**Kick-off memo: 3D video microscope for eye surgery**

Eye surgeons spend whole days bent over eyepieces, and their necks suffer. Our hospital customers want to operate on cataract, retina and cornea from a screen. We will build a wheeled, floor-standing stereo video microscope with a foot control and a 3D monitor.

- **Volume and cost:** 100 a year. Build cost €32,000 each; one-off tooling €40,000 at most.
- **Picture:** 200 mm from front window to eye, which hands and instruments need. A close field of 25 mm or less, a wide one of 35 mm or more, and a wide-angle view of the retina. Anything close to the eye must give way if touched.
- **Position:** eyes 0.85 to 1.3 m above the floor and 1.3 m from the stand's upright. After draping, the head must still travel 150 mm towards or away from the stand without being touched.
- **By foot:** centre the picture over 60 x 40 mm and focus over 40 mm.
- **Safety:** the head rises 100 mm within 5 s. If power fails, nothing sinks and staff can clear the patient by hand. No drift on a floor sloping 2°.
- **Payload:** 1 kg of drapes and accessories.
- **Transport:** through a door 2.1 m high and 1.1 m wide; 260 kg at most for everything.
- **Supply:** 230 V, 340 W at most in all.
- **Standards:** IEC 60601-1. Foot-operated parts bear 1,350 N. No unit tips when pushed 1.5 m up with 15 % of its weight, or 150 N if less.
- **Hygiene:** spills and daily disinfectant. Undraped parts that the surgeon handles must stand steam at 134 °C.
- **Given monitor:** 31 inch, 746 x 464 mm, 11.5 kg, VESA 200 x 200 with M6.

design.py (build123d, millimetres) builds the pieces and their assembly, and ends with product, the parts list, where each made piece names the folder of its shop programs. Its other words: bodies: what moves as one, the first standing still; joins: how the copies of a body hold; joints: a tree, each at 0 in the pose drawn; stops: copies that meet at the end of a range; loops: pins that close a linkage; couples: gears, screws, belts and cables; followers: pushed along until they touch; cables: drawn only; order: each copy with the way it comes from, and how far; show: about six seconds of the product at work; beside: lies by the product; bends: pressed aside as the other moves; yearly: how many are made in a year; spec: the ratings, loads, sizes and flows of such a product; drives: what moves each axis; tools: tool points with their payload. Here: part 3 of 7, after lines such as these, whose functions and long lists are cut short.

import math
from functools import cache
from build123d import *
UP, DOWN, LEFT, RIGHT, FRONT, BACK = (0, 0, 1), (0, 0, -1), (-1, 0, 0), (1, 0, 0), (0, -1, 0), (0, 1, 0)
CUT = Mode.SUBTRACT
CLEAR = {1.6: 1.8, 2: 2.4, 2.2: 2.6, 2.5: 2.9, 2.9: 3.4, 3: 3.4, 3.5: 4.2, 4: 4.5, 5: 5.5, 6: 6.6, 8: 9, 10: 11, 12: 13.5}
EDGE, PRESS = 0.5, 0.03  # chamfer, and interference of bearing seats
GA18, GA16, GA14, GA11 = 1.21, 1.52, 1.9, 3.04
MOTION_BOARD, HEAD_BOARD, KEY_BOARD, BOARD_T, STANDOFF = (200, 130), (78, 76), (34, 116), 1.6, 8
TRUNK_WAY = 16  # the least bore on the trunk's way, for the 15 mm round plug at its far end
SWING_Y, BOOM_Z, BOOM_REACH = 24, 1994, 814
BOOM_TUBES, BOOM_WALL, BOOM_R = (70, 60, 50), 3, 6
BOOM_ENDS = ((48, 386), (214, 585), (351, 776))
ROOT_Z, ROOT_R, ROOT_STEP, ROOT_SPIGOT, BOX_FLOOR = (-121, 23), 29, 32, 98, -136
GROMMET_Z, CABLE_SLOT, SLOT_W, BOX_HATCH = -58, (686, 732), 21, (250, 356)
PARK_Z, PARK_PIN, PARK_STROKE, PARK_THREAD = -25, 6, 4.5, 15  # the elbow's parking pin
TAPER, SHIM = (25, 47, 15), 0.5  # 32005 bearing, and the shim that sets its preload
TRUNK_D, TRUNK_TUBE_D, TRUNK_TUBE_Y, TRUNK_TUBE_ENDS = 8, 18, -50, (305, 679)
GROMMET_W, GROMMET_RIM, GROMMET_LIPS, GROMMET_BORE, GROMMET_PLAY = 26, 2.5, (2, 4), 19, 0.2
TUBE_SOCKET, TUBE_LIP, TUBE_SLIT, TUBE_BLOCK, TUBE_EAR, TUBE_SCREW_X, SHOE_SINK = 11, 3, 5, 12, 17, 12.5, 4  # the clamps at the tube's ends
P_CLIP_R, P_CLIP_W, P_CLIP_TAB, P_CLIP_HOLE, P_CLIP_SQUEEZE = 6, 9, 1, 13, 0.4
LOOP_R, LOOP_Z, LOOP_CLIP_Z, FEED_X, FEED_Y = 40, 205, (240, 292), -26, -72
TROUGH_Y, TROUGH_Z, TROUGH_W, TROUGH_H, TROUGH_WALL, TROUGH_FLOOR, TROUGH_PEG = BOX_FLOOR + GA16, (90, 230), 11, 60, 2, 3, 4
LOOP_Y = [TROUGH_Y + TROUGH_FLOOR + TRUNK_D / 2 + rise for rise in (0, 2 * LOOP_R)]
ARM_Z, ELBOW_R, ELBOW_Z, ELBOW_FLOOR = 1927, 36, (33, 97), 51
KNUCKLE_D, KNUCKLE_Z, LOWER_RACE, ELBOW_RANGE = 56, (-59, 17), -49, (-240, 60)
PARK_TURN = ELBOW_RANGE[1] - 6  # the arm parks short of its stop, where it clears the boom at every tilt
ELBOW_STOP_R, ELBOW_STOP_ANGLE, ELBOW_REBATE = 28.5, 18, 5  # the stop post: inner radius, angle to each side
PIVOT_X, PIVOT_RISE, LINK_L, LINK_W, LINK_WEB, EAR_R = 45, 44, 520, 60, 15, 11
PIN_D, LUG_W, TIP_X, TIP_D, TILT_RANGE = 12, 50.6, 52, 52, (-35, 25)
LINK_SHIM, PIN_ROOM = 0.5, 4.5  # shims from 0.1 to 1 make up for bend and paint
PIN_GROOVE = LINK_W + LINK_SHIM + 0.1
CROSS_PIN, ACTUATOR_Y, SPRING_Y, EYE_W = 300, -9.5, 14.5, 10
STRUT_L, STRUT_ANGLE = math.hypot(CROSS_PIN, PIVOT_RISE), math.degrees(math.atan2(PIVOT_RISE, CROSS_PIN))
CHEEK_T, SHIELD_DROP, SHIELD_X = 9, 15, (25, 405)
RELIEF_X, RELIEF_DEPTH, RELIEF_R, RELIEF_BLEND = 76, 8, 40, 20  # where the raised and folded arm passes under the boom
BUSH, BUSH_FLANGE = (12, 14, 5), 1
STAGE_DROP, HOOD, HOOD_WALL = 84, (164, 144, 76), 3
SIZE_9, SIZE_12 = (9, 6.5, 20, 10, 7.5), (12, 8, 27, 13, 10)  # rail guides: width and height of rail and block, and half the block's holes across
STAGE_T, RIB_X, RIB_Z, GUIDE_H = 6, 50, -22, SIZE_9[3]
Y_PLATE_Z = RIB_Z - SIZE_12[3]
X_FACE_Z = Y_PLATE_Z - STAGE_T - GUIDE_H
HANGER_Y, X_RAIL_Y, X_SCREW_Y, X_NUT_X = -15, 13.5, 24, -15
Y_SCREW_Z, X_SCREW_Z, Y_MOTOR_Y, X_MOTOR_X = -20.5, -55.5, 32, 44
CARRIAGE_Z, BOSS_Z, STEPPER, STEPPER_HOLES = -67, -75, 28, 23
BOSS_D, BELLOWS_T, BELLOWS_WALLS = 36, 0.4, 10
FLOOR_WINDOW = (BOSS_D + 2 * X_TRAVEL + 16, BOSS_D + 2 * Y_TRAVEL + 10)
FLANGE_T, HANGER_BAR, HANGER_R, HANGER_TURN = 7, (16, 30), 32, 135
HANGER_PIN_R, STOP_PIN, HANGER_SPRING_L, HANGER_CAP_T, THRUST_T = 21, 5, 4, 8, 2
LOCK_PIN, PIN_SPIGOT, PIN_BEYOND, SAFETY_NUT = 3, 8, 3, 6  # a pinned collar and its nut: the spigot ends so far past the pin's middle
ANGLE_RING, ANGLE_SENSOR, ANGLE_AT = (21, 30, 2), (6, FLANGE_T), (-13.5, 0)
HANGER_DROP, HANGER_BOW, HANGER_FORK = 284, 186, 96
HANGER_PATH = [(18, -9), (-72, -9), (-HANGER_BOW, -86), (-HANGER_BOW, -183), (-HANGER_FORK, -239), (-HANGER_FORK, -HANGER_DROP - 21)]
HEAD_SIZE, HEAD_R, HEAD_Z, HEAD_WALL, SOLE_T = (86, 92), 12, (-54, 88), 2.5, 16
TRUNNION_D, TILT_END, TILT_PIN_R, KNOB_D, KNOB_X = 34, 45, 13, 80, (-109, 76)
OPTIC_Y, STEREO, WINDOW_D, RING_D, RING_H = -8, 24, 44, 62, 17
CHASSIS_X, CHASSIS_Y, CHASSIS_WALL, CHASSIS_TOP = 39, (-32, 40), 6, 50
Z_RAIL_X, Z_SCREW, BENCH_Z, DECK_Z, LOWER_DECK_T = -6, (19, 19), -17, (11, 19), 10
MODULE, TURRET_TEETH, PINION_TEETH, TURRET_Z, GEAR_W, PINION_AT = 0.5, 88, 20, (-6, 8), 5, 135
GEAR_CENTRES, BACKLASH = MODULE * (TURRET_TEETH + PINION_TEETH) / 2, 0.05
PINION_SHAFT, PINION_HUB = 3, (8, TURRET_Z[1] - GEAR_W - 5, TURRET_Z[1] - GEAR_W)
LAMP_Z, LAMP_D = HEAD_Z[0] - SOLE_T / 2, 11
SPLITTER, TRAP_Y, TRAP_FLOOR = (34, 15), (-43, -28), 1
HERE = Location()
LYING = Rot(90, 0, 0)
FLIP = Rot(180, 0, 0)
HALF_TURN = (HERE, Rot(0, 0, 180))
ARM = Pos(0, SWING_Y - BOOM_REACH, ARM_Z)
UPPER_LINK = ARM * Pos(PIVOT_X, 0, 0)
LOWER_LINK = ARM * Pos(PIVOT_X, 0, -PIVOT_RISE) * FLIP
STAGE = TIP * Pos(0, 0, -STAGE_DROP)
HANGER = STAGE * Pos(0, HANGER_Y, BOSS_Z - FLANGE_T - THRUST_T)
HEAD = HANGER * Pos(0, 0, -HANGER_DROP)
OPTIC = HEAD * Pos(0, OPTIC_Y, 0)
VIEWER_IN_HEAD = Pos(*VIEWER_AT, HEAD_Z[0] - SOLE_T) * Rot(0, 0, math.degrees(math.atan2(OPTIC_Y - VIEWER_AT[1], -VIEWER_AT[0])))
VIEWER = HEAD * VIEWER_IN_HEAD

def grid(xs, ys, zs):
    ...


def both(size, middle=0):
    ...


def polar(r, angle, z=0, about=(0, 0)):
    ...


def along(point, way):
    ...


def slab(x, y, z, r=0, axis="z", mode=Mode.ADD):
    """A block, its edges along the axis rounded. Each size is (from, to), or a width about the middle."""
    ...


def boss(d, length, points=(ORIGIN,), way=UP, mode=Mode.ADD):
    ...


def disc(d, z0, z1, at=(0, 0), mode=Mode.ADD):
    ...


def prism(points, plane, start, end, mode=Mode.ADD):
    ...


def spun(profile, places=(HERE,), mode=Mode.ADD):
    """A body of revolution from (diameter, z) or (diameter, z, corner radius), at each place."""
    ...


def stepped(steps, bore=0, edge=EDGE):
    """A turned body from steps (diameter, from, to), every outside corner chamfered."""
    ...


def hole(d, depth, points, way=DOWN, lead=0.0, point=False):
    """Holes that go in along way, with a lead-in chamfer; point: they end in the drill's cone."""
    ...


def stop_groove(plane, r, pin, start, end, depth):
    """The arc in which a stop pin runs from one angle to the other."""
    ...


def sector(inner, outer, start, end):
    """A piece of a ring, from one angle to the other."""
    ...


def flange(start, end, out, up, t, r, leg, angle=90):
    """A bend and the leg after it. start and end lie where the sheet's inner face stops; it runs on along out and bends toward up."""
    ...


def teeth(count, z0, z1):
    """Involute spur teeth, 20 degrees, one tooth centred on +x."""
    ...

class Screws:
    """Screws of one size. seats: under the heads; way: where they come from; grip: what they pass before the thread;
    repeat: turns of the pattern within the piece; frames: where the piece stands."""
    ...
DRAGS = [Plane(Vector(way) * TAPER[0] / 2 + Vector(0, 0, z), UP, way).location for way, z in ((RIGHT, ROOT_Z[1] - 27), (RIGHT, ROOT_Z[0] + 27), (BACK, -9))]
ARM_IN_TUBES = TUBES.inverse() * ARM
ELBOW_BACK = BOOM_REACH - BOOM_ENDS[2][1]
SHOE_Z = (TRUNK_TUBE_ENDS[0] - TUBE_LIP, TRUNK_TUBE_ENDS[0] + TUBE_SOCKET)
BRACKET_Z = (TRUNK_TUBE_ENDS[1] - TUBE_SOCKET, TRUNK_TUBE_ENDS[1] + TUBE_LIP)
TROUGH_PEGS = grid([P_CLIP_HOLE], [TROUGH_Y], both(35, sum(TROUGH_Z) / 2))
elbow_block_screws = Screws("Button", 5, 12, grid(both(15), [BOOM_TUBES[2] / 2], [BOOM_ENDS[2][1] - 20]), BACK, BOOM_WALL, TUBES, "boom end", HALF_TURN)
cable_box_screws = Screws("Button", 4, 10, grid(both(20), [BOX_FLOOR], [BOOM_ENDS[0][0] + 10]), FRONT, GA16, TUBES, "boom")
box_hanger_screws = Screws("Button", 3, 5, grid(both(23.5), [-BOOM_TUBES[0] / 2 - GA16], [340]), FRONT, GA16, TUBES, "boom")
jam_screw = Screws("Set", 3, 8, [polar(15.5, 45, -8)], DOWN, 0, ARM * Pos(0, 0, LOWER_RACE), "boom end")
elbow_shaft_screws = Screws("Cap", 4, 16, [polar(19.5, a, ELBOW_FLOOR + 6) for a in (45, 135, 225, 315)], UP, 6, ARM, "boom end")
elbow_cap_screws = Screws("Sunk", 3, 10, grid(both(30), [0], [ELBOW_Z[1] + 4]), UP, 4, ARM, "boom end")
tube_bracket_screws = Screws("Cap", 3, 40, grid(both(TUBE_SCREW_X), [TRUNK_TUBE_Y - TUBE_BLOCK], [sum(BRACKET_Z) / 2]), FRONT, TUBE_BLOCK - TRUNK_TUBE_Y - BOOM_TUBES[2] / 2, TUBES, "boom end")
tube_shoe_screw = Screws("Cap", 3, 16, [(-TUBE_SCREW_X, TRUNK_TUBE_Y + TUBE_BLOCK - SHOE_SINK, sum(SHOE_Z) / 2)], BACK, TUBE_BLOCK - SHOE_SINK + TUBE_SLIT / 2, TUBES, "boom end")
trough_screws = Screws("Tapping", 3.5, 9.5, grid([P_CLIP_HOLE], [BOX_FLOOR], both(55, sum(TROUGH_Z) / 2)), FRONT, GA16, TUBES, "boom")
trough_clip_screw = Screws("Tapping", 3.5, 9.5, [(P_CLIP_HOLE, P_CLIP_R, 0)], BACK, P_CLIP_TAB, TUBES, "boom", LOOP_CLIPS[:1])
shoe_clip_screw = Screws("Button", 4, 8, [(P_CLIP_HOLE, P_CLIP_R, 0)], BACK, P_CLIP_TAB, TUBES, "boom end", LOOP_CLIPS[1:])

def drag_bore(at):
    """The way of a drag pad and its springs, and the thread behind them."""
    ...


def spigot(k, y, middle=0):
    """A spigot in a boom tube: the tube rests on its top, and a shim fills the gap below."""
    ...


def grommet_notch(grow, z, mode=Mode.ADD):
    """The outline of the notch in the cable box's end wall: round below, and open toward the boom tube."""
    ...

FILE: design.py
def cable_box_half(side):
    """A wall, its top flange and half of the floor: the box is too deep for the brake in one piece."""
    wall, r = side * (BOOM_TUBES[0] / 2 - GA16), 2.5
    low, start, end = BOX_FLOOR + GA16 + r, BOOM_ENDS[0][0] + 0.3, BOOM_ENDS[0][1] + 2
    high, inward = -BOOM_TUBES[0] / 2 - GA16 - r, (-side, 0, 0)
    faces, top = tuple(sorted((wall, wall + side * GA16))), -BOOM_TUBES[0] / 2 - 0.3
    slab(faces, (low, high), (start, end - r if side > 0 else end + GA16))
    flange((wall, low, start), (wall, low, end - r - 2 if side > 0 else end + GA16), FRONT, inward, GA16, r, abs(wall) - r)
    slab(faces, (high, top), (start, start + 39))
    flange((wall, high, start + 42), (wall, high, end - r - 2), BACK, inward, GA16, r, 13)
    if side > 0:
        flange((wall, low + 2, end - r), (wall, high - 2, end - r), UP, inward, GA16, r, 2 * wall - r - 0.3)
        slab((0.3 - wall, wall - r - 3), (high - 2, top), (end, end + GA16))
        grommet_notch(0, (end, end + GA16), CUT)
        hole(TROUGH_PEG + 0.4, GA16, TROUGH_PEGS, FRONT)
        trough_screws.clear()
    slab(32, (BOX_FLOOR - 1, BOX_FLOOR + 3), BOX_HATCH, 6, "y", CUT)
    cable_box_screws.clear()
    box_hanger_screws.clear()
    hole(7, GA16, [(p.position.X, BOX_FLOOR, p.position.Z) for p in box_hanger_screws.local], BACK)  # for the screwdriver


def make_cable_box():
    with BuildPart() as half:
        cable_box_half(1)
    return half.part


def make_cable_box_side():
    with BuildPart() as half:
        cable_box_half(-1)
    return half.part


def make_grommet(d, bore, wall, head):
    with BuildPart() as grommet:
        stepped([(d + 1.6, -1.5, 0), (d, 0, wall), (d + 2 * head, wall, wall + head)], bore, 0)
    return grommet.part


def make_box_grommet():
    """Slides into the cable box's notch, where the boom tube shuts it in, and guides the trunk tube."""
    back, front = -GROMMET_LIPS[0], GA16 + GROMMET_LIPS[1]
    with BuildPart() as grommet:
        grommet_notch(-GROMMET_PLAY, (back, front))
        grommet_notch(GROMMET_RIM, (back, -GROMMET_PLAY))
        grommet_notch(GROMMET_RIM, (GA16 + GROMMET_PLAY, front))
        hole(GROMMET_BORE, front - back, [(0, TRUNK_TUBE_Y, front)], lead=0.8)
    return grommet.part


def make_trunk_tube():
    with BuildPart() as tube:
        stepped([(TRUNK_TUBE_D, *TRUNK_TUBE_ENDS)], TRUNK_WAY, 0)
    return tube.part


def tube_socket(mouth, lip, flare=0):
    """A slit socket for an end of the trunk tube. The tube stops on a lip, which keeps the trunk off its cut edge."""
    inward = Vector(0, 0, lip - mouth).normalized()
    hole(TRUNK_TUBE_D + 0.1, TUBE_SOCKET, [(0, TRUNK_TUBE_Y, mouth)], inward, EDGE)
    hole(TRUNK_WAY, TUBE_LIP, [(0, TRUNK_TUBE_Y, lip)], -inward, flare)
    slab((-TUBE_EAR, 0), both(TUBE_SLIT / 2, TRUNK_TUBE_Y), tuple(sorted((mouth, lip))), mode=CUT)


def make_tube_bracket():
    """Hangs the trunk tube under the boom's end. The screw that crosses the slit also clamps the tube."""
    with BuildPart() as bracket:
        slab(2 * TUBE_EAR, (TRUNK_TUBE_Y - TUBE_BLOCK, -BOOM_TUBES[2] / 2), BRACKET_Z, 1)
        tube_socket(*BRACKET_Z, flare=1)
        tube_bracket_screws.clear()
    return bracket.part


def make_tube_shoe():
    """Clamped on the trunk tube inside the cable box. Its tail carries the clip at the loop's moving end."""
    seat = LOOP_Y[1] - P_CLIP_R + P_CLIP_TAB
    with BuildPart() as shoe:
        slab(2 * TUBE_EAR, both(TUBE_BLOCK, TRUNK_TUBE_Y), SHOE_Z, 1)
        slab((P_CLIP_HOLE - 3.5, TUBE_EAR), (seat, seat + shoe_clip_screw.length), (LOOP_CLIP_Z[1] - 6, SHOE_Z[0]), 1)
        tube_socket(*SHOE_Z[::-1])
        tube_shoe_screw.clear(SHOE_SINK)
        tube_shoe_screw.tap(TUBE_BLOCK)
        shoe_clip_screw.tap(shoe_clip_screw.length)
    return shoe.part


def make_loop_guide():
    """A trough that keeps the rolling loop upright and apart from its feed. It carries the clip at the loop's fixed end."""
    inner, outer, floor, top = TROUGH_W / 2, TROUGH_W / 2 + TROUGH_WALL, TROUGH_Y + TROUGH_FLOOR, TROUGH_Y + TROUGH_H
    side = [(outer, TROUGH_Y), (outer, top, 0.9), (inner, top, 0.9), (inner, floor, 2)]
    posts = grid([P_CLIP_HOLE], [TROUGH_Y], [p.position.Z for p in trough_screws.local + trough_clip_screw.local])
    with BuildPart() as guide:
        prism(side + [(-p[0], *p[1:]) for p in side[::-1]], Plane.XY, *TROUGH_Z)
        slab((inner, P_CLIP_HOLE + 4.5), (TROUGH_Y, floor), (TROUGH_Z[0], LOOP_CLIP_Z[0] + 4.5), 2, "y")
        boss(8, LOOP_Y[0] + P_CLIP_R - P_CLIP_TAB - TROUGH_Y, posts, BACK)
        spun([(0, 0), (TROUGH_PEG, 0), (TROUGH_PEG, GA16 - EDGE), (TROUGH_PEG - 2 * EDGE, GA16), (0, GA16)], [along(p, FRONT) for p in TROUGH_PEGS])
        slab(6, (TROUGH_Y, TROUGH_Y + 1), TROUGH_Z, mode=CUT)  # over the box's weld
        trough_screws.pilot()
        trough_clip_screw.pilot()
    return guide.part


def make_trunk_clip():
    """A rubber-lined P-clip, drawn shut on the trunk."""
    with BuildPart() as clip:
        disc(2 * P_CLIP_R, *both(P_CLIP_W / 2))
        slab((0, P_CLIP_HOLE + P_CLIP_W / 2), (P_CLIP_R - P_CLIP_TAB, P_CLIP_R), P_CLIP_W)
        disc(TRUNK_D - P_CLIP_SQUEEZE, *both(P_CLIP_W / 2), mode=CUT)
        hole(4.3, P_CLIP_TAB, [(P_CLIP_HOLE, P_CLIP_R, 0)], FRONT)
    return clip.part


def make_elbow_block():
    middle = BOOM_Z - ARM_Z
    with BuildPart() as block:
        with BuildSketch(Plane.XY.offset(ELBOW_Z[0])):  # hub and stop lug
            hub = ELBOW_STOP_R - 3.5
            Circle(hub)
            add(sector(hub - 1, ELBOW_R, ELBOW_RANGE[1] + ELBOW_STOP_ANGLE, 360 + ELBOW_RANGE[0] - ELBOW_STOP_ANGLE))
            fillet([v for v in vertices() if abs(math.hypot(v.X, v.Y) - hub) < 0.01 and v.Y > 1], 2.5)
        extrude(amount=ELBOW_REBATE)
        with BuildSketch(Plane.XY.offset(ELBOW_Z[0] + ELBOW_REBATE)):
            Circle(ELBOW_R)
            with Locations((0, ELBOW_BACK / 2)):
                RectangleRounded(BOOM_TUBES[2] + 8, ELBOW_BACK, 3)
            fillet([v for v in vertices() if abs(math.hypot(v.X, v.Y) - ELBOW_R) < 0.01 and v.Y > 1], 12)
        extrude(amount=ELBOW_Z[1] - ELBOW_Z[0] - ELBOW_REBATE)
        spigot(2, (ELBOW_BACK, ELBOW_BACK + 40), middle)
        hole(50, ELBOW_Z[1] - ELBOW_FLOOR, [(0, 0, ELBOW_Z[1])], lead=EDGE)
        hole(30, ELBOW_FLOOR - ELBOW_Z[0], [(0, 0, ELBOW_FLOOR)])
        hole(20, ELBOW_BACK + 30, [(0, ELBOW_BACK + 40, middle + 8)], FRONT)
        elbow_shaft_screws.tap()
        elbow_cap_screws.tap()
        elbow_block_screws.tap(into=ARM_IN_TUBES.inverse())
    return block.part


def make_elbow_cap():
    with BuildPart() as cap:
        stepped([(49.8, ELBOW_Z[1] - 2, ELBOW_Z[1]), (2 * ELBOW_R, ELBOW_Z[1], ELBOW_Z[1] + 4)])
        elbow_cap_screws.clear()
    return cap.part


def make_elbow_shaft():
    with BuildPart() as shaft:
        stepped([(24, KNUCKLE_Z[0], LOWER_RACE + 3), (TAPER[0] - 0.01, LOWER_RACE + 3, KNUCKLE_Z[1]), (29.97, KNUCKLE_Z[1], ELBOW_FLOOR), (49, ELBOW_FLOOR, ELBOW_FLOOR + 6)], TRUNK_WAY, 0.8)
        park = Vector(polar(1, 90 + PARK_TURN))
        hole(PARK_PIN + 0.1, 6, [park * TAPER[0] / 2 + Vector(0, 0, PARK_Z)], -park)
        elbow_shaft_screws.clear()
    return shaft.part


def make_ring_nut():
    with BuildPart() as nut:
        stepped([(38, -8, 0)], 24)
        hole(3.5, 4, [polar(15.5, a, -8) for a in (0, 90, 180, 270)], UP, point=True)  # for a pin spanner
        jam_screw.tap(8)
    return nut.part


# Arm

PIVOTS = [ARM * Pos(x, 0, z) for x in (PIVOT_X, PIVOT_X + LINK_L) for z in (0, -PIVOT_RISE)]
PINS = [at * Pos(0, -LINK_W / 2, 0) * Rot(-90, 0, 0) for at in (*PIVOTS, UPPER_LINK * Pos(CROSS_PIN, 0, 0))]
ARM_BUSHES = [at * along((0, s * LUG_W / 2, 0), (0, s, 0)) for at in PIVOTS for s in (-1, 1)]
LINK_SHIMS = [at * Pos(0, 0, BUSH_FLANGE + 0.08) for at in ARM_BUSHES] + [at * Pos(0, 0, LINK_W) for at in PINS]
ACTUATOR, GAS_SPRING = (PIVOTS[1] * Pos(0, y, 0) * Rot(0, -STRUT_ANGLE, 0) for y in (ACTUATOR_Y, SPRING_Y))
PIN_SPACERS = [UPPER_LINK * along((CROSS_PIN, y, 0), BACK) for y in (ACTUATOR_Y - EYE_W / 2 - 12, ACTUATOR_Y + EYE_W / 2, SPRING_Y + EYE_W / 2)]
LINK_TOP, ACTUATOR_LEAD_AT = LINK_WEB + GA11, (290, -12)
SLACK_X, SLACK_R, SLACK_PITCH = 262, 18, 10  # the loose turn in that lead

front_cheek_screws = Screws("Tapping", 3.5, 9.5, grid(both(170, LINK_L / 2), [GA11 - LINK_W / 2], [2]), BACK, GA11, UPPER_LINK, "upper link")
rear_cheek_screws = Screws("Sunk", 3, 12, grid(both(150, LINK_L / 2), [LINK_W / 2 + CHEEK_T], [0]), BACK, CHEEK_T, UPPER_LINK, "upper link")
shield_screws = Screws("Button", 3, 20, grid((70, 350), [18], [LINK_TOP + SHIELD_DROP + GA16]), UP, SHIELD_DROP + GA16, LOWER_LINK, "lower link")
tip_screws = Screws("Cap", 4, 16, grid(both(13), both(4.5), [-STAGE_T]), DOWN, STAGE_T, STAGE, "tip")


def pin_lug(x):
    """The lug that carries a pair of link pins, from the block's axis out to x."""
    side = math.copysign(1, x)
    prism([(0, EAR_R), (x + side * EAR_R, EAR_R, EAR_R - 0.5), (x + side * EAR_R, -PIVOT_RISE - EAR_R, EAR_R - 0.5), (0, -PIVOT_RISE - EAR_R)], Plane.XZ, -LUG_W / 2, LUG_W / 2)
    hole(BUSH[1] - PRESS, LUG_W, grid([x], [LUG_W / 2], (0, -PIVOT_RISE)), FRONT, 0.3)


def make_knuckle():
    with BuildPart() as knuckle:
        pin_lug(PIVOT_X)
        disc(KNUCKLE_D, *KNUCKLE_Z)
        fillet([e for e in knuckle.edges().filter_by(Axis.Z) if abs(math.hypot(e.center().X, e.center().Y) - KNUCKLE_D / 2) < 0.01 and abs(e.center().Y) > 20], 12)
        with BuildSketch(Plane.XY.offset(EAR_R)):  # the stop post and its foot
            Circle(KNUCKLE_D / 2)
            add(sector(KNUCKLE_D / 2 - 1, ELBOW_R, *both(ELBOW_STOP_ANGLE)))
            fillet([v for v in vertices() if abs(math.hypot(v.X, v.Y) - KNUCKLE_D / 2) < 0.01 and abs(v.Y) > 1], 5)
        extrude(amount=KNUCKLE_Z[1] - EAR_R)
        with BuildSketch(Plane.XY.offset(KNUCKLE_Z[1])):
            add(sector(ELBOW_STOP_R, ELBOW_R, *both(ELBOW_STOP_ANGLE)))
        extrude(amount=ELBOW_Z[0] + ELBOW_REBATE - 1 - KNUCKLE_Z[1], dir=UP)
        for z, way, depth in ((KNUCKLE_Z[1], DOWN, TAPER[2]), (KNUCKLE_Z[0], UP, LOWER_RACE + TAPER[2] - KNUCKLE_Z[0])):
            hole(TAPER[1] - PRESS, depth, [(0, 0, z)], way, EDGE)
            hole(41, depth + 2, [(0, 0, z)], way)
        hole(26, KNUCKLE_Z[1] - KNUCKLE_Z[0], [(0, 0, KNUCKLE_Z[1])])
        for y in (ACTUATOR_Y, SPRING_Y):
            slab((PIVOT_X - 16, PIVOT_X + 30), both(EYE_W / 2 + 0.2, y), (KNUCKLE_Z[0], 20 - PIVOT_RISE), 5.1, mode=CUT)
        drag_bore(DRAGS[2])
        hole(10, KNUCKLE_D / 2 - 11, [(0, KNUCKLE_D / 2, PARK_Z)], FRONT)
    return knuckle.part


def make_tip_block():
    with BuildPart() as tip:
        pin_lug(-TIP_X)
        stepped([(36, -STAGE_DROP, -PIVOT_RISE - EAR_R), (TIP_D, -PIVOT_RISE - EAR_R, 21)], 0, 0)
        tip_screws.tap(into=Pos(0, 0, -STAGE_DROP))
    return tip.part


def link_channel():
    half, r = LINK_W / 2 - GA11, GA11
    slab((0, LINK_L), 2 * (half - r), (LINK_WEB, LINK_TOP))
    for side, out in ((-1, FRONT), (1, BACK)):
        flange((0, side * (half - r), LINK_WEB), (LINK_L, side * (half - r), LINK_WEB), out, DOWN, GA11, r, LINK_WEB - r + EAR_R)
        boss(2 * EAR_R, GA11, grid((0, LINK_L), [side * half], [0]), out)
    hole(PIN_D, LINK_W, grid((0, LINK_L), [LINK_W / 2], [0]), FRONT)


def make_upper_link():
    with BuildPart() as link:
        link_channel()
        hole(PIN_D, LINK_W, [(CROSS_PIN, LINK_W / 2, 0)], FRONT)
        hole(8, GA11, [(p.position.X, LINK_W / 2, p.position.Z) for p in front_cheek_screws.local], FRONT)  # for the screwdriver
        front_cheek_screws.clear()
        rear_cheek_screws.tap(GA11)
    return link.part


def make_lower_link():
    with BuildPart() as link:
        link_channel()
        hole(10, GA11, [(*ACTUATOR_LEAD_AT, LINK_TOP)])  # for the actuator's lead
        shield_screws.tap(GA11)
    return link.part


def make_link_pin():
    with BuildPart() as pin:
        d, groove = PIN_D - 0.02, PIN_GROOVE
        spun([(0, -2), (15, -2), (16, -1.5), (16, 0), (d, 0), (d, groove), (9, groove), (9, groove + 1.3), (d, groove + 1.3), (d, groove + 2.6), (d - 1.2, groove + 3.2), (0, groove + 3.2)])
    return pin.part


def make_e_clip():
    with BuildPart() as clip:
        stepped([(18.5, 0, 1.1)], 9, 0)
        slab((0, 10), 7.6, (0, 1.1), mode=CUT)
    return clip.part


def make_bush():
    with BuildPart() as bush:
        stepped([(BUSH[1], -BUSH[2], 0), (20, 0, BUSH_FLANGE)], BUSH[0] + 0.02, 0)
    return bush.part

def strut(d, length, rod):
    """The body of an actuator or gas spring, from its eye along x."""
    with BuildPart() as body:
        boss(20, EYE_W, [(0, -EYE_W / 2, 0)], BACK)
        slab((0, 27), EYE_W, 14)
        boss(d, length - 26, [(26, 0, 0)], RIGHT)
        hole(rod + 0.1, length - 60, [(length, 0, 0)], LEFT)
        hole(PIN_D + 0.05, EYE_W, [(0, -EYE_W / 2, 0)], BACK)
    return body.part


@cache
def make_strut_rod(d):
    with BuildPart() as rod:
        boss(d, STRUT_L - 112, [(95, 0, 0)], RIGHT)
        slab((STRUT_L - 18, STRUT_L), EYE_W, 14)
        boss(20, EYE_W, [(STRUT_L, -EYE_W / 2, 0)], BACK)
        hole(PIN_D + 0.05, EYE_W, [(STRUT_L, -EYE_W / 2, 0)], BACK)
    return rod.part


def make_actuator():
    return strut(28, 225, 14)


def make_gas_spring():
    return strut(18, 190, 8)


def cheek():
    """The front cheek: straight along the top, bellied below, its rim rounded."""
    back = LINK_W / 2
    with BuildPart() as cover:
        with BuildSketch(Plane.XZ.offset(back)) as side:
            with BuildLine():
                Polyline((-22, -24), (-22, LINK_TOP), (LINK_L + 28, LINK_TOP), (LINK_L + 28, -25))
                ThreePointArc((LINK_L + 28, -25), (LINK_L / 2, -53), (-22, -24))
            make_face()
            fillet(side.vertices().group_by(Axis.Y)[-1], 12)
            fillet(side.vertices().filter_by(lambda v: v.Y < -20), 22)
            with Locations((RELIEF_X, LINK_TOP - RELIEF_DEPTH + RELIEF_R)):
                Circle(RELIEF_R, mode=CUT)  # room for the boom
            fillet(side.vertices().filter_by(lambda v: abs(v.X - RELIEF_X) < RELIEF_R), RELIEF_BLEND)
        extrude(amount=CHEEK_T, dir=FRONT)
        fillet(cover.faces().sort_by(Axis.Y)[0].edges(), 4)
        hole(21, PIN_ROOM, [(CROSS_PIN, -back, 0)], FRONT)
        for x in ((-30, 45), (LINK_L - 45, LINK_L + 40)):
            slab(x, (-back - PIN_ROOM, -back), (-70, 12), 8, "y", CUT)  # room for the pins
        slab((-30, LINK_L + 40), (-back - 1, -back), (-70, -16), mode=CUT)  # room for the lower link
    return cover.part


def make_front_cheek():
    blank = cheek()
    with BuildPart() as cover:
        add(blank)
        front_cheek_screws.pilot()
    return cover.part


def make_rear_cheek():
    blank = mirror(cheek(), Plane.XZ)
    with BuildPart() as cover:
        add(blank)
        rear_cheek_screws.clear()
    return cover.part


def make_cable_shield():
    half, r, floor = LINK_W / 2 - GA16, 4, LINK_TOP + SHIELD_DROP
    with BuildPart() as shield:
        slab(SHIELD_X, 2 * (half - r), (floor, floor + GA16))
        for side, out in ((-1, FRONT), (1, BACK)):
            flange((SHIELD_X[0], side * (half - r), floor), (SHIELD_X[1], side * (half - r), floor), out, DOWN, GA16, r, SHIELD_DROP - r + 1.5)
        shield_screws.clear()
    return shield.part


# XY stage. A rail lies along x on z = 0; its block's face is at the top.

Y_PLATE_UNDER = Y_PLATE_Z - STAGE_T
Y_RAILS = [Plane((x, HANGER_Y, RIB_Z), BACK, DOWN).location for x in both(RIB_X)]
X_RAILS = [Plane((0, y, Y_PLATE_UNDER), RIGHT, DOWN).location for y in both(X_RAIL_Y, HANGER_Y)]
Z_RAIL = Plane((Z_RAIL_X, CHASSIS_Y[1] - CHASSIS_WALL, 0), UP, FRONT).location
SHORT_RAIL, LONG_RAIL, Y_RAIL = (95, (-40, -20, 20, 40), SIZE_9), (125, (-50, -30, 30, 50), SIZE_9), (100, (-37.5, -12.5, 12.5, 37.5), SIZE_12)
SHORT_BLOCK, LONG_BLOCK, Y_BLOCK = (29, 5, SIZE_9), (40, 8, SIZE_9), (45.4, 10, SIZE_12)
Y_MOTOR = Plane((0, Y_MOTOR_Y, Y_SCREW_Z), RIGHT, FRONT).location
X_MOTOR = Plane((X_MOTOR_X, X_SCREW_Y, X_SCREW_Z), FRONT, LEFT).location
Z_MOTOR = along((*Z_SCREW, CHASSIS_TOP + 6), DOWN)
Y_NUT, X_NUT = Y_MOTOR * Pos(0, 0, Y_MOTOR_Y - HANGER_Y), X_MOTOR * Pos(0, 0, X_MOTOR_X - X_NUT_X)
HOOD_FLOOR = HOOD_WALL - HOOD[2]
Y_SENSOR, X_SENSOR = along((-9, 13, -STAGE_T), DOWN), along((20, 16, Y_PLATE_UNDER), DOWN)
JUNCTION_X, JUNCTION_Y, JUNCTION_T, HEAD_SOCKET_AT = (-58, -22), 50, 12, (20, -56)
TOWER_X, TOWER_W, TOWER_TOP, SOCKET_Z = (-46, -26), 26, 23, 13  # the junction's sockets stand above the hood and face along the arm
TRUNK_PLUG, ACTUATOR_PLUG, PLUG_NOSE = (15, 40, JUNCTION_Y - 4), (7, 26, JUNCTION_Y + 8.5), 8  # diameter, length and y
STAGE_PLUGS = [STAGE * along((TOWER_X[0], y, SOCKET_Z), LEFT) for _, _, y in (TRUNK_PLUG, ACTUATOR_PLUG)]
STEPPER_SEATS = grid(both(STEPPER_HOLES / 2), both(STEPPER_HOLES / 2), [5])


def rail_seats(rail):
    return grid(rail[1], [0], [3])


def block_seats(block, grip):
    return grid(both(block[1]), both(block[2][4]), [block[2][3] + grip])


y_rail_screws = Screws("Cap", 3, 10, rail_seats(Y_RAIL), UP, 3, STAGE, "tip", Y_RAILS)
x_rail_screws = Screws("Cap", 3, 8, rail_seats(LONG_RAIL), UP, 3, STAGE, "y stage", X_RAILS)
y_block_screws = Screws("Cap", 3, 5, block_seats(Y_BLOCK, 2.5), UP, 2.5, STAGE, "y stage", Y_RAILS)
x_block_screws = Screws("Cap", 3, 12, block_seats(LONG_BLOCK, 9), UP, 9, STAGE, "x stage", X_RAILS)
y_motor_screws = Screws("Cap", 2.5, 8, STEPPER_SEATS, UP, 5, STAGE, "tip", [Y_MOTOR])
x_motor_screws = Screws("Cap", 2.5, 8, STEPPER_SEATS, UP, 5, STAGE, "y stage", [X_MOTOR])
y_nut_screws = Screws("Cap", 3, 16, grid(both(7.5), [HANGER_Y], [Y_SCREW_Z - 16]), DOWN, 10, STAGE, "y stage")
x_nut_screws = Screws("Sunk", 3, 12, grid([X_NUT_X], both(7.5, X_SCREW_Y), [CARRIAGE_Z]), DOWN, X_SCREW_Z - 6 - CARRIAGE_Z, STAGE, "x stage")
hood_screws = Screws("Sunk", 3, 8, grid(both(30), both(44), [HOOD_WALL])[::3], UP, HOOD_WALL, STAGE, "tip")
floor_screws = Screws("Tapping", 2.9, 9.5, grid(both(74), both(48), [HOOD_FLOOR + 3 - GA16])[:3], DOWN, GA16, STAGE, "tip")
y_sensor_screw = Screws("Cap", 2, 8, [(3, 0, 4)], UP, 4, STAGE, "tip", [Y_SENSOR])
x_sensor_screw = Screws("Cap", 2, 8, [(3, 0, 4)], UP, 4, STAGE, "y stage", [X_SENSOR])
junction_screw = Screws("Cap", 3, 16, [(JUNCTION_X[0] + 5, JUNCTION_Y, -STAGE_T - JUNCTION_T)], DOWN, JUNCTION_T, STAGE, "tip")
hanger_shaft_screws = Screws("Cap", 4, 10, grid([0], both(13), [THRUST_T + 4.2]), DOWN, FLANGE_T - 4.2, HANGER, "x stage")
HANGER_UNDER = -HANGER_BAR[0] - 2
HANGER_END = HANGER_UNDER - HANGER_SPRING_L
HANGER_PIN_Z, HANGER_NUT_Z = HANGER_END - 3.5, HANGER_END - HANGER_CAP_T
HANGER_TAIL = HANGER_NUT_Z - 5


@cache
def make_rail(rail):
    length, holes, (wide, high, *_) = rail
    with BuildPart() as bar:
        slab(length, wide, (0, high))
        for y in both(wide / 2):
            slab(length, both(0.8, y), (high - 2.9, high - 1.3), mode=CUT)
        hole(3.5, high, grid(holes, [0], [high]))
        hole(6, high - 3, grid(holes, [0], [high]))
    return bar.part


@cache
def make_rail_block(block):
    length, _, (rail_w, rail_h, wide, high, _) = block
    with BuildPart() as runner:
        slab(length, wide, (2, high))
        slab(length, rail_w + 0.1, (0, rail_h + 0.05), mode=CUT)
        for y in both(rail_w / 2):
            slab(length, both(0.75, y), (rail_h - 2.85, rail_h - 1.35))
        hole(3, 3.6, block_seats(block, 0))
    return runner.part


def make_stepper():
    with BuildPart() as motor:
        slab(STEPPER, STEPPER, (-30, 0), 3)
        disc(22, 0, 2)
        hole(6.05, 22, [(0, 0, 2)])
        disc(16.2, -16.05, -3.95, mode=CUT)
        hole(2.5, 4, [(x, y, 0) for x, y, _ in STEPPER_SEATS])
    return motor.part


@cache
def make_lead_screw(nut_from, nut_to, travel):
    """A stepper's rotor and screw, with a stop collar at each end of its nut's travel."""
    near, far = nut_from - travel, nut_to + travel
    with BuildPart() as screw:
        stepped([(6, -20, -16), (16, -16, -4), (6, -4, 2.1), (9, 2.1, near), (6, near, far), (9, far, far + 3)], 0, 0)
    return screw.part


def make_stage_nut():
    with BuildPart() as nut:
        slab(22, 12, 14)
        disc(6.1, -7, 7, mode=CUT)
        hole(3, 12, grid(both(7.5), [6], [0]), FRONT)
    return nut.part


def make_home_sensor():
    with BuildPart() as sensor:
        slab(12, 6, (0, 4), 1)
        hole(CLEAR[2], 4, [(3, 0, 4)])
    return sensor.part


def tower(z, play=0.0, mode=CUT):
    slab((TOWER_X[0] - play, TOWER_X[1] + play), both(TOWER_W / 2 + play, JUNCTION_Y), z, 3 + play, mode=mode)


def make_junction():
    with BuildPart() as block:
        slab(JUNCTION_X, both(11, JUNCTION_Y), (-STAGE_T - JUNCTION_T, -STAGE_T), 2)
        tower((-STAGE_T, TOWER_TOP), mode=Mode.ADD)
        for d, _, y in (TRUNK_PLUG, ACTUATOR_PLUG):
            hole(d - 3, PLUG_NOSE, [(TOWER_X[0], y, SOCKET_Z)], RIGHT)
        junction_screw.clear()
    return block.part


def make_straight_plug(d, length):
    """Nose, latching sleeve and bend relief."""
    with BuildPart() as plug:
        stepped([(d - 3, -PLUG_NOSE, 0), (d, 0, 0.7 * length), (0.7 * d, 0.7 * length, length)], 0, 0.3)
    return plug.part


def motor_seat(at, screws):
    """The pilot bore of a stepper, and the slot through which its screw comes up."""
    hole(22.2, 5, [at.position], Plane(at).z_dir)
    prism([(-5, 0), (5, 0), (5, 16), (-5, 16)], Plane(at.position, Vector(DOWN).cross(Plane(at).z_dir), Plane(at).z_dir), 0, 5, CUT)
    screws.clear()


def make_stage_frame():
    with BuildPart() as frame:
        slab(134, 134, (-STAGE_T, 0), 10)
        for x in both(RIB_X):
            slab(both(SIZE_12[0] / 2, x), both(Y_RAIL[0] / 2, HANGER_Y), (RIB_Z, -STAGE_T))
        slab(32, (Y_MOTOR_Y - 5, Y_MOTOR_Y), (Y_PLATE_Z + 0.6, -STAGE_T))
        tower((-STAGE_T, 0), 0.3)
        motor_seat(Y_MOTOR, y_motor_screws)
        y_rail_screws.tap()
        tip_screws.clear()
        for screws in (hood_screws, y_sensor_screw, junction_screw):
            screws.tap(STAGE_T)
    return frame.part


def make_y_plate():
    with BuildPart() as plate:
        slab(2 * RIB_X + 30, (-39, 40), (Y_PLATE_UNDER, Y_PLATE_Z), 4)
        slab(24, both(7, HANGER_Y), (Y_PLATE_Z, Y_SCREW_Z - 6), 3)
        slab((X_MOTOR_X - 5, X_MOTOR_X), both(15, X_SCREW_Y), (X_SCREW_Z - 13.9, Y_PLATE_UNDER))
        motor_seat(X_MOTOR, x_motor_screws)
        x_rail_screws.tap(STAGE_T)
        x_sensor_screw.tap(STAGE_T)
        y_block_screws.clear(4)
        y_nut_screws.clear(5)
    return plate.part


def make_x_carriage():
    with BuildPart() as carriage:
        front, back, end = HANGER_Y - 25, HANGER_Y + 23.6, X_SCREW_Y + 12
        slab(44, (front, back), (CARRIAGE_Z, X_FACE_Z), 4)
        prism([(X_NUT_X - 7, 0), (0, 0), (0, back), (X_NUT_X + 7, back, 5), (X_NUT_X + 7, end, 3), (X_NUT_X - 7, end, 3)], Plane.XY, CARRIAGE_Z, X_SCREW_Z - 6)
        disc(BOSS_D, BOSS_Z, CARRIAGE_Z, (0, HANGER_Y))
        hole(8, 5, [(0, HANGER_Y, BOSS_Z)], UP, 0.3)
        hole(5, X_FACE_Z - BOSS_Z, [(ANGLE_AT[0], HANGER_Y, BOSS_Z)], UP)  # for the angle sensor's lead
        x_block_screws.clear(16)
        x_nut_screws.clear()
        hanger_shaft_screws.tap(into=STAGE.inverse() * HANGER)
    return carriage.part


def make_hood():
    wide, deep, _ = HOOD
    with BuildPart() as hood:
        slab(wide, deep, (HOOD_FLOOR, HOOD_WALL), 14)
        fillet(hood.faces().sort_by(Axis.Z)[-1].edges(), 6)
        slab(wide - 2 * HOOD_WALL, deep - 2 * HOOD_WALL, (HOOD_FLOOR, -4), 11, mode=CUT)
        slab(wide - 12, deep - 9, (-4, 0), 10, mode=CUT)
        for p in floor_screws.local:
            x, y, _ = p.position
            slab(both(5, x + math.copysign(1, x)), both(4, y), (HOOD_FLOOR + 3, HOOD_FLOOR + 16), 2)
        slab(84, (-deep / 2 - 5, -deep / 2 + 1.2), (-9, 12), 8, "y", CUT)
        hole(20.2, 1.5, [(0, -deep / 2, -33)], BACK)
        hole(6, HOOD_WALL, [(0, -deep / 2, -33)], BACK)
        disc(36.6, 0, HOOD_WALL, mode=CUT)
        tower((0, HOOD_WALL), 0.4)
        hole(12.2, HOOD_WALL, [(-wide / 2, *HEAD_SOCKET_AT)], RIGHT)
        hood_screws.clear()
        floor_screws.pilot()
    return hood.part


def make_hood_floor():
    with BuildPart() as floor:
        slab(HOOD[0] - 2 * HOOD_WALL - 1.2, HOOD[1] - 2 * HOOD_WALL - 1.2, (HOOD_FLOOR + 3 - GA16, HOOD_FLOOR + 3), 10.4)
        slab(FLOOR_WINDOW[0], both(FLOOR_WINDOW[1] / 2, HANGER_Y), (HOOD_FLOOR, HOOD_FLOOR + 3), 19, mode=CUT)
        floor_screws.clear()
    return floor.part


def make_bellows():
    """Folds close the floor's window round the carriage's boss, so that nothing drops on the patient."""
    t, r, rim, low, high = BELLOWS_T, BOSS_D / 2, HOOD_FLOOR + 3 - GA16, BOSS_Z + 0.3, HOOD_FLOOR + 2.7
    with BuildPart() as bellows:
        slab(FLOOR_WINDOW[0] + 7, FLOOR_WINDOW[1] + 8, (rim - t, rim), r + 5)
        for k in range(BELLOWS_WALLS):
            wide, deep = (size - 1 - (size - BOSS_D) * k / BELLOWS_WALLS for size in FLOOR_WINDOW)
            slab(wide, deep, (low, high if k else rim), r + 1)
            slab(wide - 2 * t, deep - 2 * t, (low, high - t) if k % 2 else (low + t, high), r + 1 - t, mode=CUT)
        disc(BOSS_D + 2, low, high)
        disc(BOSS_D, low, high, mode=CUT)
    return bellows.part


def make_wall_socket():
    with BuildPart() as socket:
        stepped([(12, -11, 0), (15, 0, 8)], 0, 0.3)
    return socket.part


# Hanger

HANGER_BUSHES = [HANGER * Pos(0, 0, -1), HANGER * Pos(0, 0, HANGER_UNDER + 1) * FLIP,
                 *[HEAD * along((s * HANGER_BAR[0] / 2 - HANGER_FORK, 0, 0), (s, 0, 0)) for s in (1, -1)]]
CLIP_Z, CLIP_ALONG, CLIP_LEAD = -135, 56, (-12, -8)
SLANT = math.degrees(math.atan2(HANGER_PATH[1][0] - HANGER_PATH[2][0], HANGER_PATH[1][1] - HANGER_PATH[2][1]))
CLIPS = [Pos(-HANGER_BOW, 0, CLIP_Z), Pos(HANGER_PATH[1][0], 0, HANGER_PATH[1][1]) * Rot(0, SLANT, 0) * Pos(0, 0, -CLIP_ALONG)]

clip_screws = Screws("Button", 3, 8, grid([0], [HANGER_BAR[1] / 2 + 2.5], both(9)), BACK, 2.5, HANGER, "hanger", CLIPS)


def make_hanger_shaft():
    spigot_end, top = HANGER_PIN_Z - PIN_BEYOND, THRUST_T + FLANGE_T
    with BuildPart() as shaft:
        stepped([(SAFETY_NUT, HANGER_TAIL, spigot_end), (PIN_SPIGOT - 0.03, spigot_end, HANGER_END), (PIN_D - 0.02, HANGER_END, 0),
                 (17.5, 0, THRUST_T), (50, THRUST_T, top), (7.98, top, top + 4)], 0, 0.3)
        stop_groove(Plane((0, 0, THRUST_T), LEFT, DOWN), HANGER_PIN_R, STOP_PIN, -HANGER_TURN, HANGER_TURN, 4)
        hanger_shaft_screws.clear(4.2)
        hole(ANGLE_SENSOR[0] + 0.1, FLANGE_T, [(*ANGLE_AT, top)])
        hole(LOCK_PIN + 0.2, PIN_D, [(0, PIN_D / 2, HANGER_PIN_Z)], FRONT)
    return shaft.part


def make_hanger_cap():
    """Slips onto the spigot up to the shaft's shoulder, is turned until its pin goes in, and is then clamped by the nut. Pin and nut each carry the head alone."""
    with BuildPart() as cap:
        stepped([(28, HANGER_NUT_Z, HANGER_END)], PIN_SPIGOT)
        hole(LOCK_PIN - 0.02, 28, [(0, 14, HANGER_PIN_Z)], FRONT)
    return cap.part


def make_hanger():
    with BuildPart() as hanger:
        with BuildLine(Plane.XZ) as path:
            FilletPolyline(*HANGER_PATH, radius=HANGER_R)
        with BuildSketch(Plane((HANGER_PATH[0][0], 0, HANGER_PATH[0][1]), UP, LEFT)):
            RectangleRounded(*HANGER_BAR, 3)
        sweep(path=path.wire())
        hole(BUSH[1] - PRESS, HANGER_BAR[0], [(0, 0, -1)])
        hole(STOP_PIN - PRESS, HANGER_BAR[0], [(-HANGER_PIN_R, 0, -1)])
        inside = HANGER_BAR[0] / 2 - HANGER_FORK
        hole(BUSH[1] - PRESS, HANGER_BAR[0], [(inside, 0, -HANGER_DROP)], LEFT)
        hole(STOP_PIN - PRESS, HANGER_BAR[0], [(inside, 0, -HANGER_DROP - TILT_PIN_R)], LEFT)
        clip_screws.tap()
    return hanger.part


def make_cable_clip():
    with BuildPart() as clip:
        deep, wide = HANGER_BAR
        slab((-deep / 2 - 11, deep / 2 + 2), wide + 5, 32, 2.4)
        slab((-deep / 2 - 0.3, deep), (-wide / 2 - 0.4, wide / 2), 32, mode=CUT)
        slab((-deep / 2 - 8, 0), both(4, CLIP_LEAD[1]), 32, 3.5, mode=CUT)
        clip_screws.clear(into=CLIPS[0].inverse())
    return clip.part


# Head

SOLE_Z = HEAD_Z[0] - SOLE_T
TRUNNIONS = [HEAD * Plane((s * CHASSIS_X, 0, 0), DOWN, (s, 0, 0)).location for s in (-1, 1)]
TRUNNION_L = (HANGER_FORK - HANGER_BAR[0] / 2 - 1 - CHASSIS_X, KNOB_X[1] - CHASSIS_X)
TILT_FLAT = TILT_PIN_R * math.cos(math.radians(TILT_END)) - STOP_PIN / 2
JOURNAL_END, JOURNAL_FLATS = TRUNNION_L[0] + HANGER_BAR[0] + 2, 10.2
HUB_Z = [abs(x) - CHASSIS_X for x in KNOB_X]
KNOBS = [at * Pos(0, 0, z) for at, z in zip(TRUNNIONS, HUB_Z)]
BENCH_Y = (CHASSIS_Y[1] - CHASSIS_WALL - GUIDE_H - 6, CHASSIS_Y[1] - CHASSIS_WALL - GUIDE_H)
PINION = Pos(polar(GEAR_CENTRES, PINION_AT, 0, (0, OPTIC_Y)))
PINION_WHEEL = PINION * HALF_TURN[1]  # a gap faces the turret, and the set screw the open front
PINION_MOTOR = PINION * Pos(0, 0, DECK_Z[0] + 2) * Rot(0, 0, 45) * FLIP
CHANNELS = [OPTIC * Pos(x, 0, 0) for x in both(STEREO / 2)]
TURRET_BEARINGS = [OPTIC * Pos(0, 0, z) for z in (TURRET_Z[0], TURRET_Z[1] - 4)]
DETENT_R, DETENT_D, TURRET_SEAT = 18, 1.8, 8.995  # 684 bearings, J7
TURRET_TURN, TURRET_STOP_R, TURRET_STOP_AT, TURRET_PIN = 90, 19, 200, 2.5
TURRET_STOP = polar(TURRET_STOP_R, TURRET_STOP_AT, 0, (0, OPTIC_Y))[:2]
# Both channels look through the one f 260 objective, which alone converges them. Behind it the f 40 imaging lens gives 0.154,
# and the turret's 1.6 and 0.8 telescopes bring fields of 20 and 40 onto the sensor's 4.9 diagonal.
IMAGING_LENS, IMAGING_F, CELL = (9, 5), 40, (10, 13)
CAMERA_H, CAMERA_SOCKET, SENSOR_DEPTH, CAMERA_SLIDE = 14, 7, 8.5, 1  # depths from the camera's mouth, and its travel each way to focus
IMAGING_Z = DECK_Z[0] + 1
IMAGE_Z = IMAGING_Z + IMAGING_LENS[1] / 2 + IMAGING_F
CAMERA_Z = (IMAGE_Z - SENSOR_DEPTH, IMAGE_Z - SENSOR_DEPTH + CAMERA_H)
BARREL_Z = (IMAGING_Z, CAMERA_Z[0] + CAMERA_SOCKET - CAMERA_SLIDE)
PLUNGER_AT = polar(DETENT_R, 45, 0, (0, OPTIC_Y))[:2]
PLUNGER = HEAD * Pos(*PLUNGER_AT, TURRET_Z[1])
Z_SENSOR = Plane((-25, CHASSIS_Y[1] - CHASSIS_WALL, 30), UP, FRONT).location
MARK_Z, SENSOR_LEAD_AT = -1.5, (5.5, 15.4)
TURRET_SENSOR = Plane((-5, BENCH_Y[0], MARK_Z), LEFT, FRONT).location
HEAD_PCB = Pos(0, CHASSIS_Y[0], 4) * LYING
HEAD_CABLE_AT, SHELL_PAD = (22, -22), (-14, -44)

sole_screws = Screws("Cap", 3, 16, grid(both(CHASSIS_X - 3), (-24, 8), [SOLE_Z + 6]), DOWN, SOLE_T - 6, HEAD, "head")
ring_screws = Screws("Cap", 3, 16, [polar(26.5, a, SOLE_Z - 11, (0, OPTIC_Y)) for a in (30, 150, 210, 330)], DOWN, 11, HEAD, "head")
lamp_screw = Screws("Set", 3, 4, [(0, 36, LAMP_Z - LAMP_D / 2 - 4)], DOWN, 0, HEAD, "head")
z_rail_screws = Screws("Cap", 3, 8, rail_seats(SHORT_RAIL), UP, 3, HEAD, "head", [Z_RAIL])
z_block_screws = Screws("Cap", 3, 5, block_seats(SHORT_BLOCK, 2.5), UP, 2.5, HEAD, "bench", [Z_RAIL])
z_motor_screws = Screws("Cap", 2.5, 6, [(x, y, 3) for x, y, _ in STEPPER_SEATS], UP, 3, HEAD, "head", [Z_MOTOR])
motor_shelf_screws = Screws("Cap", 3, 12, [(CHASSIS_X - 3, 10, CHASSIS_TOP + 6), (10, CHASSIS_Y[1] - 3, CHASSIS_TOP + 6)], UP, 6, HEAD, "head")
z_nut_screws = Screws("Cap", 2, 10, grid(both(7.5, Z_SCREW[0]), [Z_SCREW[1]], [DECK_Z[0]]), DOWN, DECK_Z[1] - DECK_Z[0], HEAD, "bench")
lower_deck_screws = Screws("Cap", 3, 10, grid(both(5, Z_RAIL_X), [sum(BENCH_Y) / 2], [BENCH_Z - 5]), DOWN, 5, HEAD, "bench")
pinion_motor_screws = Screws("Pan", 1.6, 4, grid(both(4.5), [0], [2]), UP, 2, HEAD, "bench", [PINION_MOTOR])
pinion_screw = Screws("Set", 2, 3, [(0, 0.4 * PINION_SHAFT + 3, PINION_HUB[1] + 2.5)], BACK, 0, HEAD * PINION_WHEEL, "pinion")
z_sensor_screw = Screws("Cap", 2, 8, [(3, 0, 4)], UP, 4, HEAD, "head", [Z_SENSOR])
turret_sensor_screw = Screws("Cap", 2, 8, [(3, 0, 4)], UP, 4, HEAD, "bench", [TURRET_SENSOR])
head_board_screws = Screws("Button", 3, 8, grid(both(CHASSIS_X - 3.5), both(HEAD_BOARD[1] / 2 - 5), [BOARD_T]), UP, BOARD_T, HEAD, "head", [HEAD_PCB])
shell_screws = Screws("Sunk", 3, 10, grid([20], [HEAD_SIZE[1] / 2], (-36, 30)), BACK, HEAD_SIZE[1] / 2 - CHASSIS_Y[1], HEAD, "head")
front_shell_screws = Screws("Sunk", 3, 10, [(HEAD_SIZE[0] / 2, SHELL_PAD[0], SHELL_PAD[1])], RIGHT, HEAD_SIZE[0] / 2 - CHASSIS_X, HEAD, "head", (HERE, Pos(0, 2 * SHELL_PAD[0], 0) * HALF_TURN[1]))
trunnion_screws = Screws("Cap", 4, 25, grid([0], both(11.5), [19.5]), UP, 19.5, TRUNNIONS, "head")
camera_screws = Screws("Set", 3, 3, [(0, -11, CAMERA_Z[0] + 3)], FRONT, 0, CHANNELS, "bench")  # each camera is slid to focus and turned level, then locked
viewer_screws = Screws("Cap", 3, 10, grid([1], (-8, 16), [-3.5]), DOWN, 3.5, VIEWER, "head")
CONTACT_LEAD_AT = (VIEWER_IN_HEAD * Pos(11, -12, 0)).position


def make_chassis():
    with BuildPart() as chassis:
        x, (front, back), wall = CHASSIS_X, CHASSIS_Y, CHASSIS_WALL
        prism([(-x, front, 0.5), (wall - x, front, 0.5), (wall - x, back - wall, 1), (x - wall, back - wall, 1), (x - wall, front, 0.5), (x, front, 0.5), (x, back, 7), (-x, back, 7)], Plane.XY, HEAD_Z[0], CHASSIS_TOP)
        for screws in (sole_screws, motor_shelf_screws, head_board_screws):
            screws.tap()
        for screws in (z_rail_screws, z_sensor_screw, shell_screws, front_shell_screws):
            screws.tap(wall)
        for at in TRUNNIONS:
            trunnion_screws.tap(wall, HEAD.inverse() * at)
        hole(10, 2 * x, [(x, 0, 0)], LEFT)
        hole(12, wall, [(-x, *HEAD_CABLE_AT)], RIGHT)
    return chassis.part


def make_sole():
    with BuildPart() as sole:
        slab(*HEAD_SIZE, (SOLE_Z, HEAD_Z[0]), HEAD_R)
        hole(40, SOLE_T, [(0, OPTIC_Y, SOLE_Z)], UP)
        hole(LAMP_D, 40, [(0, HEAD_SIZE[1] / 2, LAMP_Z)], FRONT)
        slab(SPLITTER[0] + 4, (TRAP_Y[0], OPTIC_Y), (SOLE_Z + TRAP_FLOOR, HEAD_Z[0]), 2.5, mode=CUT)  # for the light trap
        slab((-3, 26), both(3, 22.5), (LAMP_Z, HEAD_Z[0]), 2.9, mode=CUT)  # for the lamp's lead
        sole_screws.clear(6)
        ring_screws.tap()
        lamp_screw.tap(6)
        viewer_screws.tap(into=VIEWER_IN_HEAD)
        hole(3.2, SOLE_T, [CONTACT_LEAD_AT], UP)
    return sole.part


def make_window_ring():
    with BuildPart() as ring:
        stepped([(RING_D, SOLE_Z - RING_H, SOLE_Z)], 40, 1)
        hole(WINDOW_D + 0.1, 2, [(0, 0, SOLE_Z)])
        ring_screws.clear(6, Pos(0, -OPTIC_Y, 0))
    return ring.part


def make_beam_splitter():
    with BuildPart() as cube:
        slab(*SPLITTER, (0, SPLITTER[1]))
    return cube.part


def make_light_trap():
    """Black glass swallows the light that passes the splitter; the little that its slope reflects goes up, away from the cameras."""
    far, near = TRAP_Y[0] + 1, TRAP_Y[1]
    with BuildPart() as wedge:
        prism([(far, 0), (near, 0), (far, near - far)], Plane.YZ, *both(SPLITTER[0] / 2))
    return wedge.part


def make_lamp_sink():
    with BuildPart() as sink:
        fins = [p for z in (0, 3, 6) for p in ((15, z), (15, z + 1.5), (9, z + 1.5), (9, z + 3))][:-2]
        spun([(0, -22), (LAMP_D - 0.6, -22), (LAMP_D - 0.04, -21.7), (LAMP_D - 0.04, 0), *fins, (0, 7.5)])
    return sink.part


def make_motor_shelf():
    with BuildPart() as shelf:
        slab((4, CHASSIS_X), (4, CHASSIS_Y[1]), (CHASSIS_TOP, CHASSIS_TOP + 6), 4)
        hole(22.2, 6, [(*Z_SCREW, CHASSIS_TOP + 6)])
        z_motor_screws.clear(3)
        motor_shelf_screws.clear()
    return shelf.part


def make_focus_nut():
    with BuildPart() as nut:
        slab(20, 11, (DECK_Z[1], DECK_Z[1] + 3), 5)
        disc(10, DECK_Z[0], DECK_Z[1])
        disc(6.1, DECK_Z[0], DECK_Z[1] + 3, mode=CUT)
        hole(2, 3, grid(both(7.5), [0], [DECK_Z[1]]), UP)
    return nut.part


def make_bench():
    with BuildPart() as bench:
        half, back = 30.5, BENCH_Y[1]
        prism([(-half, -20, 5), (half, -20, 5), (half, back + 3, 4), (12.5, back + 3, 6.5), (8.5, back, 6.5), (-half, back, 5)], Plane.XY, *DECK_Z)
        slab(both(12, Z_RAIL_X), BENCH_Y, (BENCH_Z, DECK_Z[0]))
        disc(5.5, TURRET_Z[1], DECK_Z[0], (0, OPTIC_Y))
        hole(3, DECK_Z[1] - TURRET_Z[1], [(0, OPTIC_Y, DECK_Z[1])])
        hole(12, 8, grid(both(STEREO / 2), [OPTIC_Y], [DECK_Z[1]]), lead=0.3)
        hole(10.2, 8, [(*Z_SCREW, DECK_Z[1])])
        hole(4, 8, [(*PLUNGER_AT, DECK_Z[1])])
        hole(16.5, 6, [PINION.position + Vector(0, 0, DECK_Z[1])])
        hole(4.2, 8, [PINION.position + Vector(0, 0, DECK_Z[1])])
        z_block_screws.clear()
        hole(5.9, 4, [p.position for p in z_block_screws.local], FRONT)
        z_nut_screws.clear()
        pinion_motor_screws.clear()
        lower_deck_screws.tap()
        turret_sensor_screw.tap(6)
        hole(3.2, 8, [(*SENSOR_LEAD_AT, DECK_Z[1])])
        hole(TURRET_PIN - 0.02, 8, [(*TURRET_STOP, DECK_Z[1])])
    return bench.part


def make_lens_deck():
    with BuildPart() as deck:
        with BuildSketch(Plane.XY.offset(BENCH_Z - LOWER_DECK_T)) as plan:
            with Locations((0, OPTIC_Y)):
                Circle(21)
            with Locations((Z_RAIL_X, BENCH_Y[1] - 11)):
                RectangleRounded(22, 25, 3)
            fillet([v for v in plan.vertices() if abs(math.hypot(v.X, v.Y - OPTIC_Y) - 21) < 0.01 and v.Y > 0], 3.5)
        extrude(amount=LOWER_DECK_T)
        hole(36.1, 8, [(0, OPTIC_Y, BENCH_Z - LOWER_DECK_T)], UP, 0.3)
        hole(33, LOWER_DECK_T, [(0, OPTIC_Y, BENCH_Z)])
        lower_deck_screws.clear(5)
    return deck.part


def make_turret():
    low, high = TURRET_Z
    with BuildPart() as turret:
        teeth(TURRET_TEETH, high - GEAR_W, high)
        disc(41, low, high - GEAR_W)
        hole(TURRET_SEAT, 4, [(0, 0, high)])
        hole(TURRET_SEAT, 4, [(0, 0, low)], UP)
        hole(7.5, high - low, [(0, 0, high)])
        cells = [polar(STEREO / 2, a, high) for a in (0, 90, 180, 270)]
        hole(CELL[0] + 0.1, CELL[1], cells)
        hole(8.6, high - low, cells)
        hole(DETENT_D, 2, [polar(DETENT_R, a, high) for a in (45, 45 - TURRET_TURN)], point=True)
        stop_groove(Plane.XY.offset(high), TURRET_STOP_R, TURRET_PIN, TURRET_STOP_AT - TURRET_TURN, TURRET_STOP_AT, 2)
        for angle in (90, 90 - TURRET_TURN):  # a mark for the sensor at each stop
            hole(3, 1, [polar(20.5, angle, MARK_Z)], polar(-1, angle), point=True)
    return turret.part
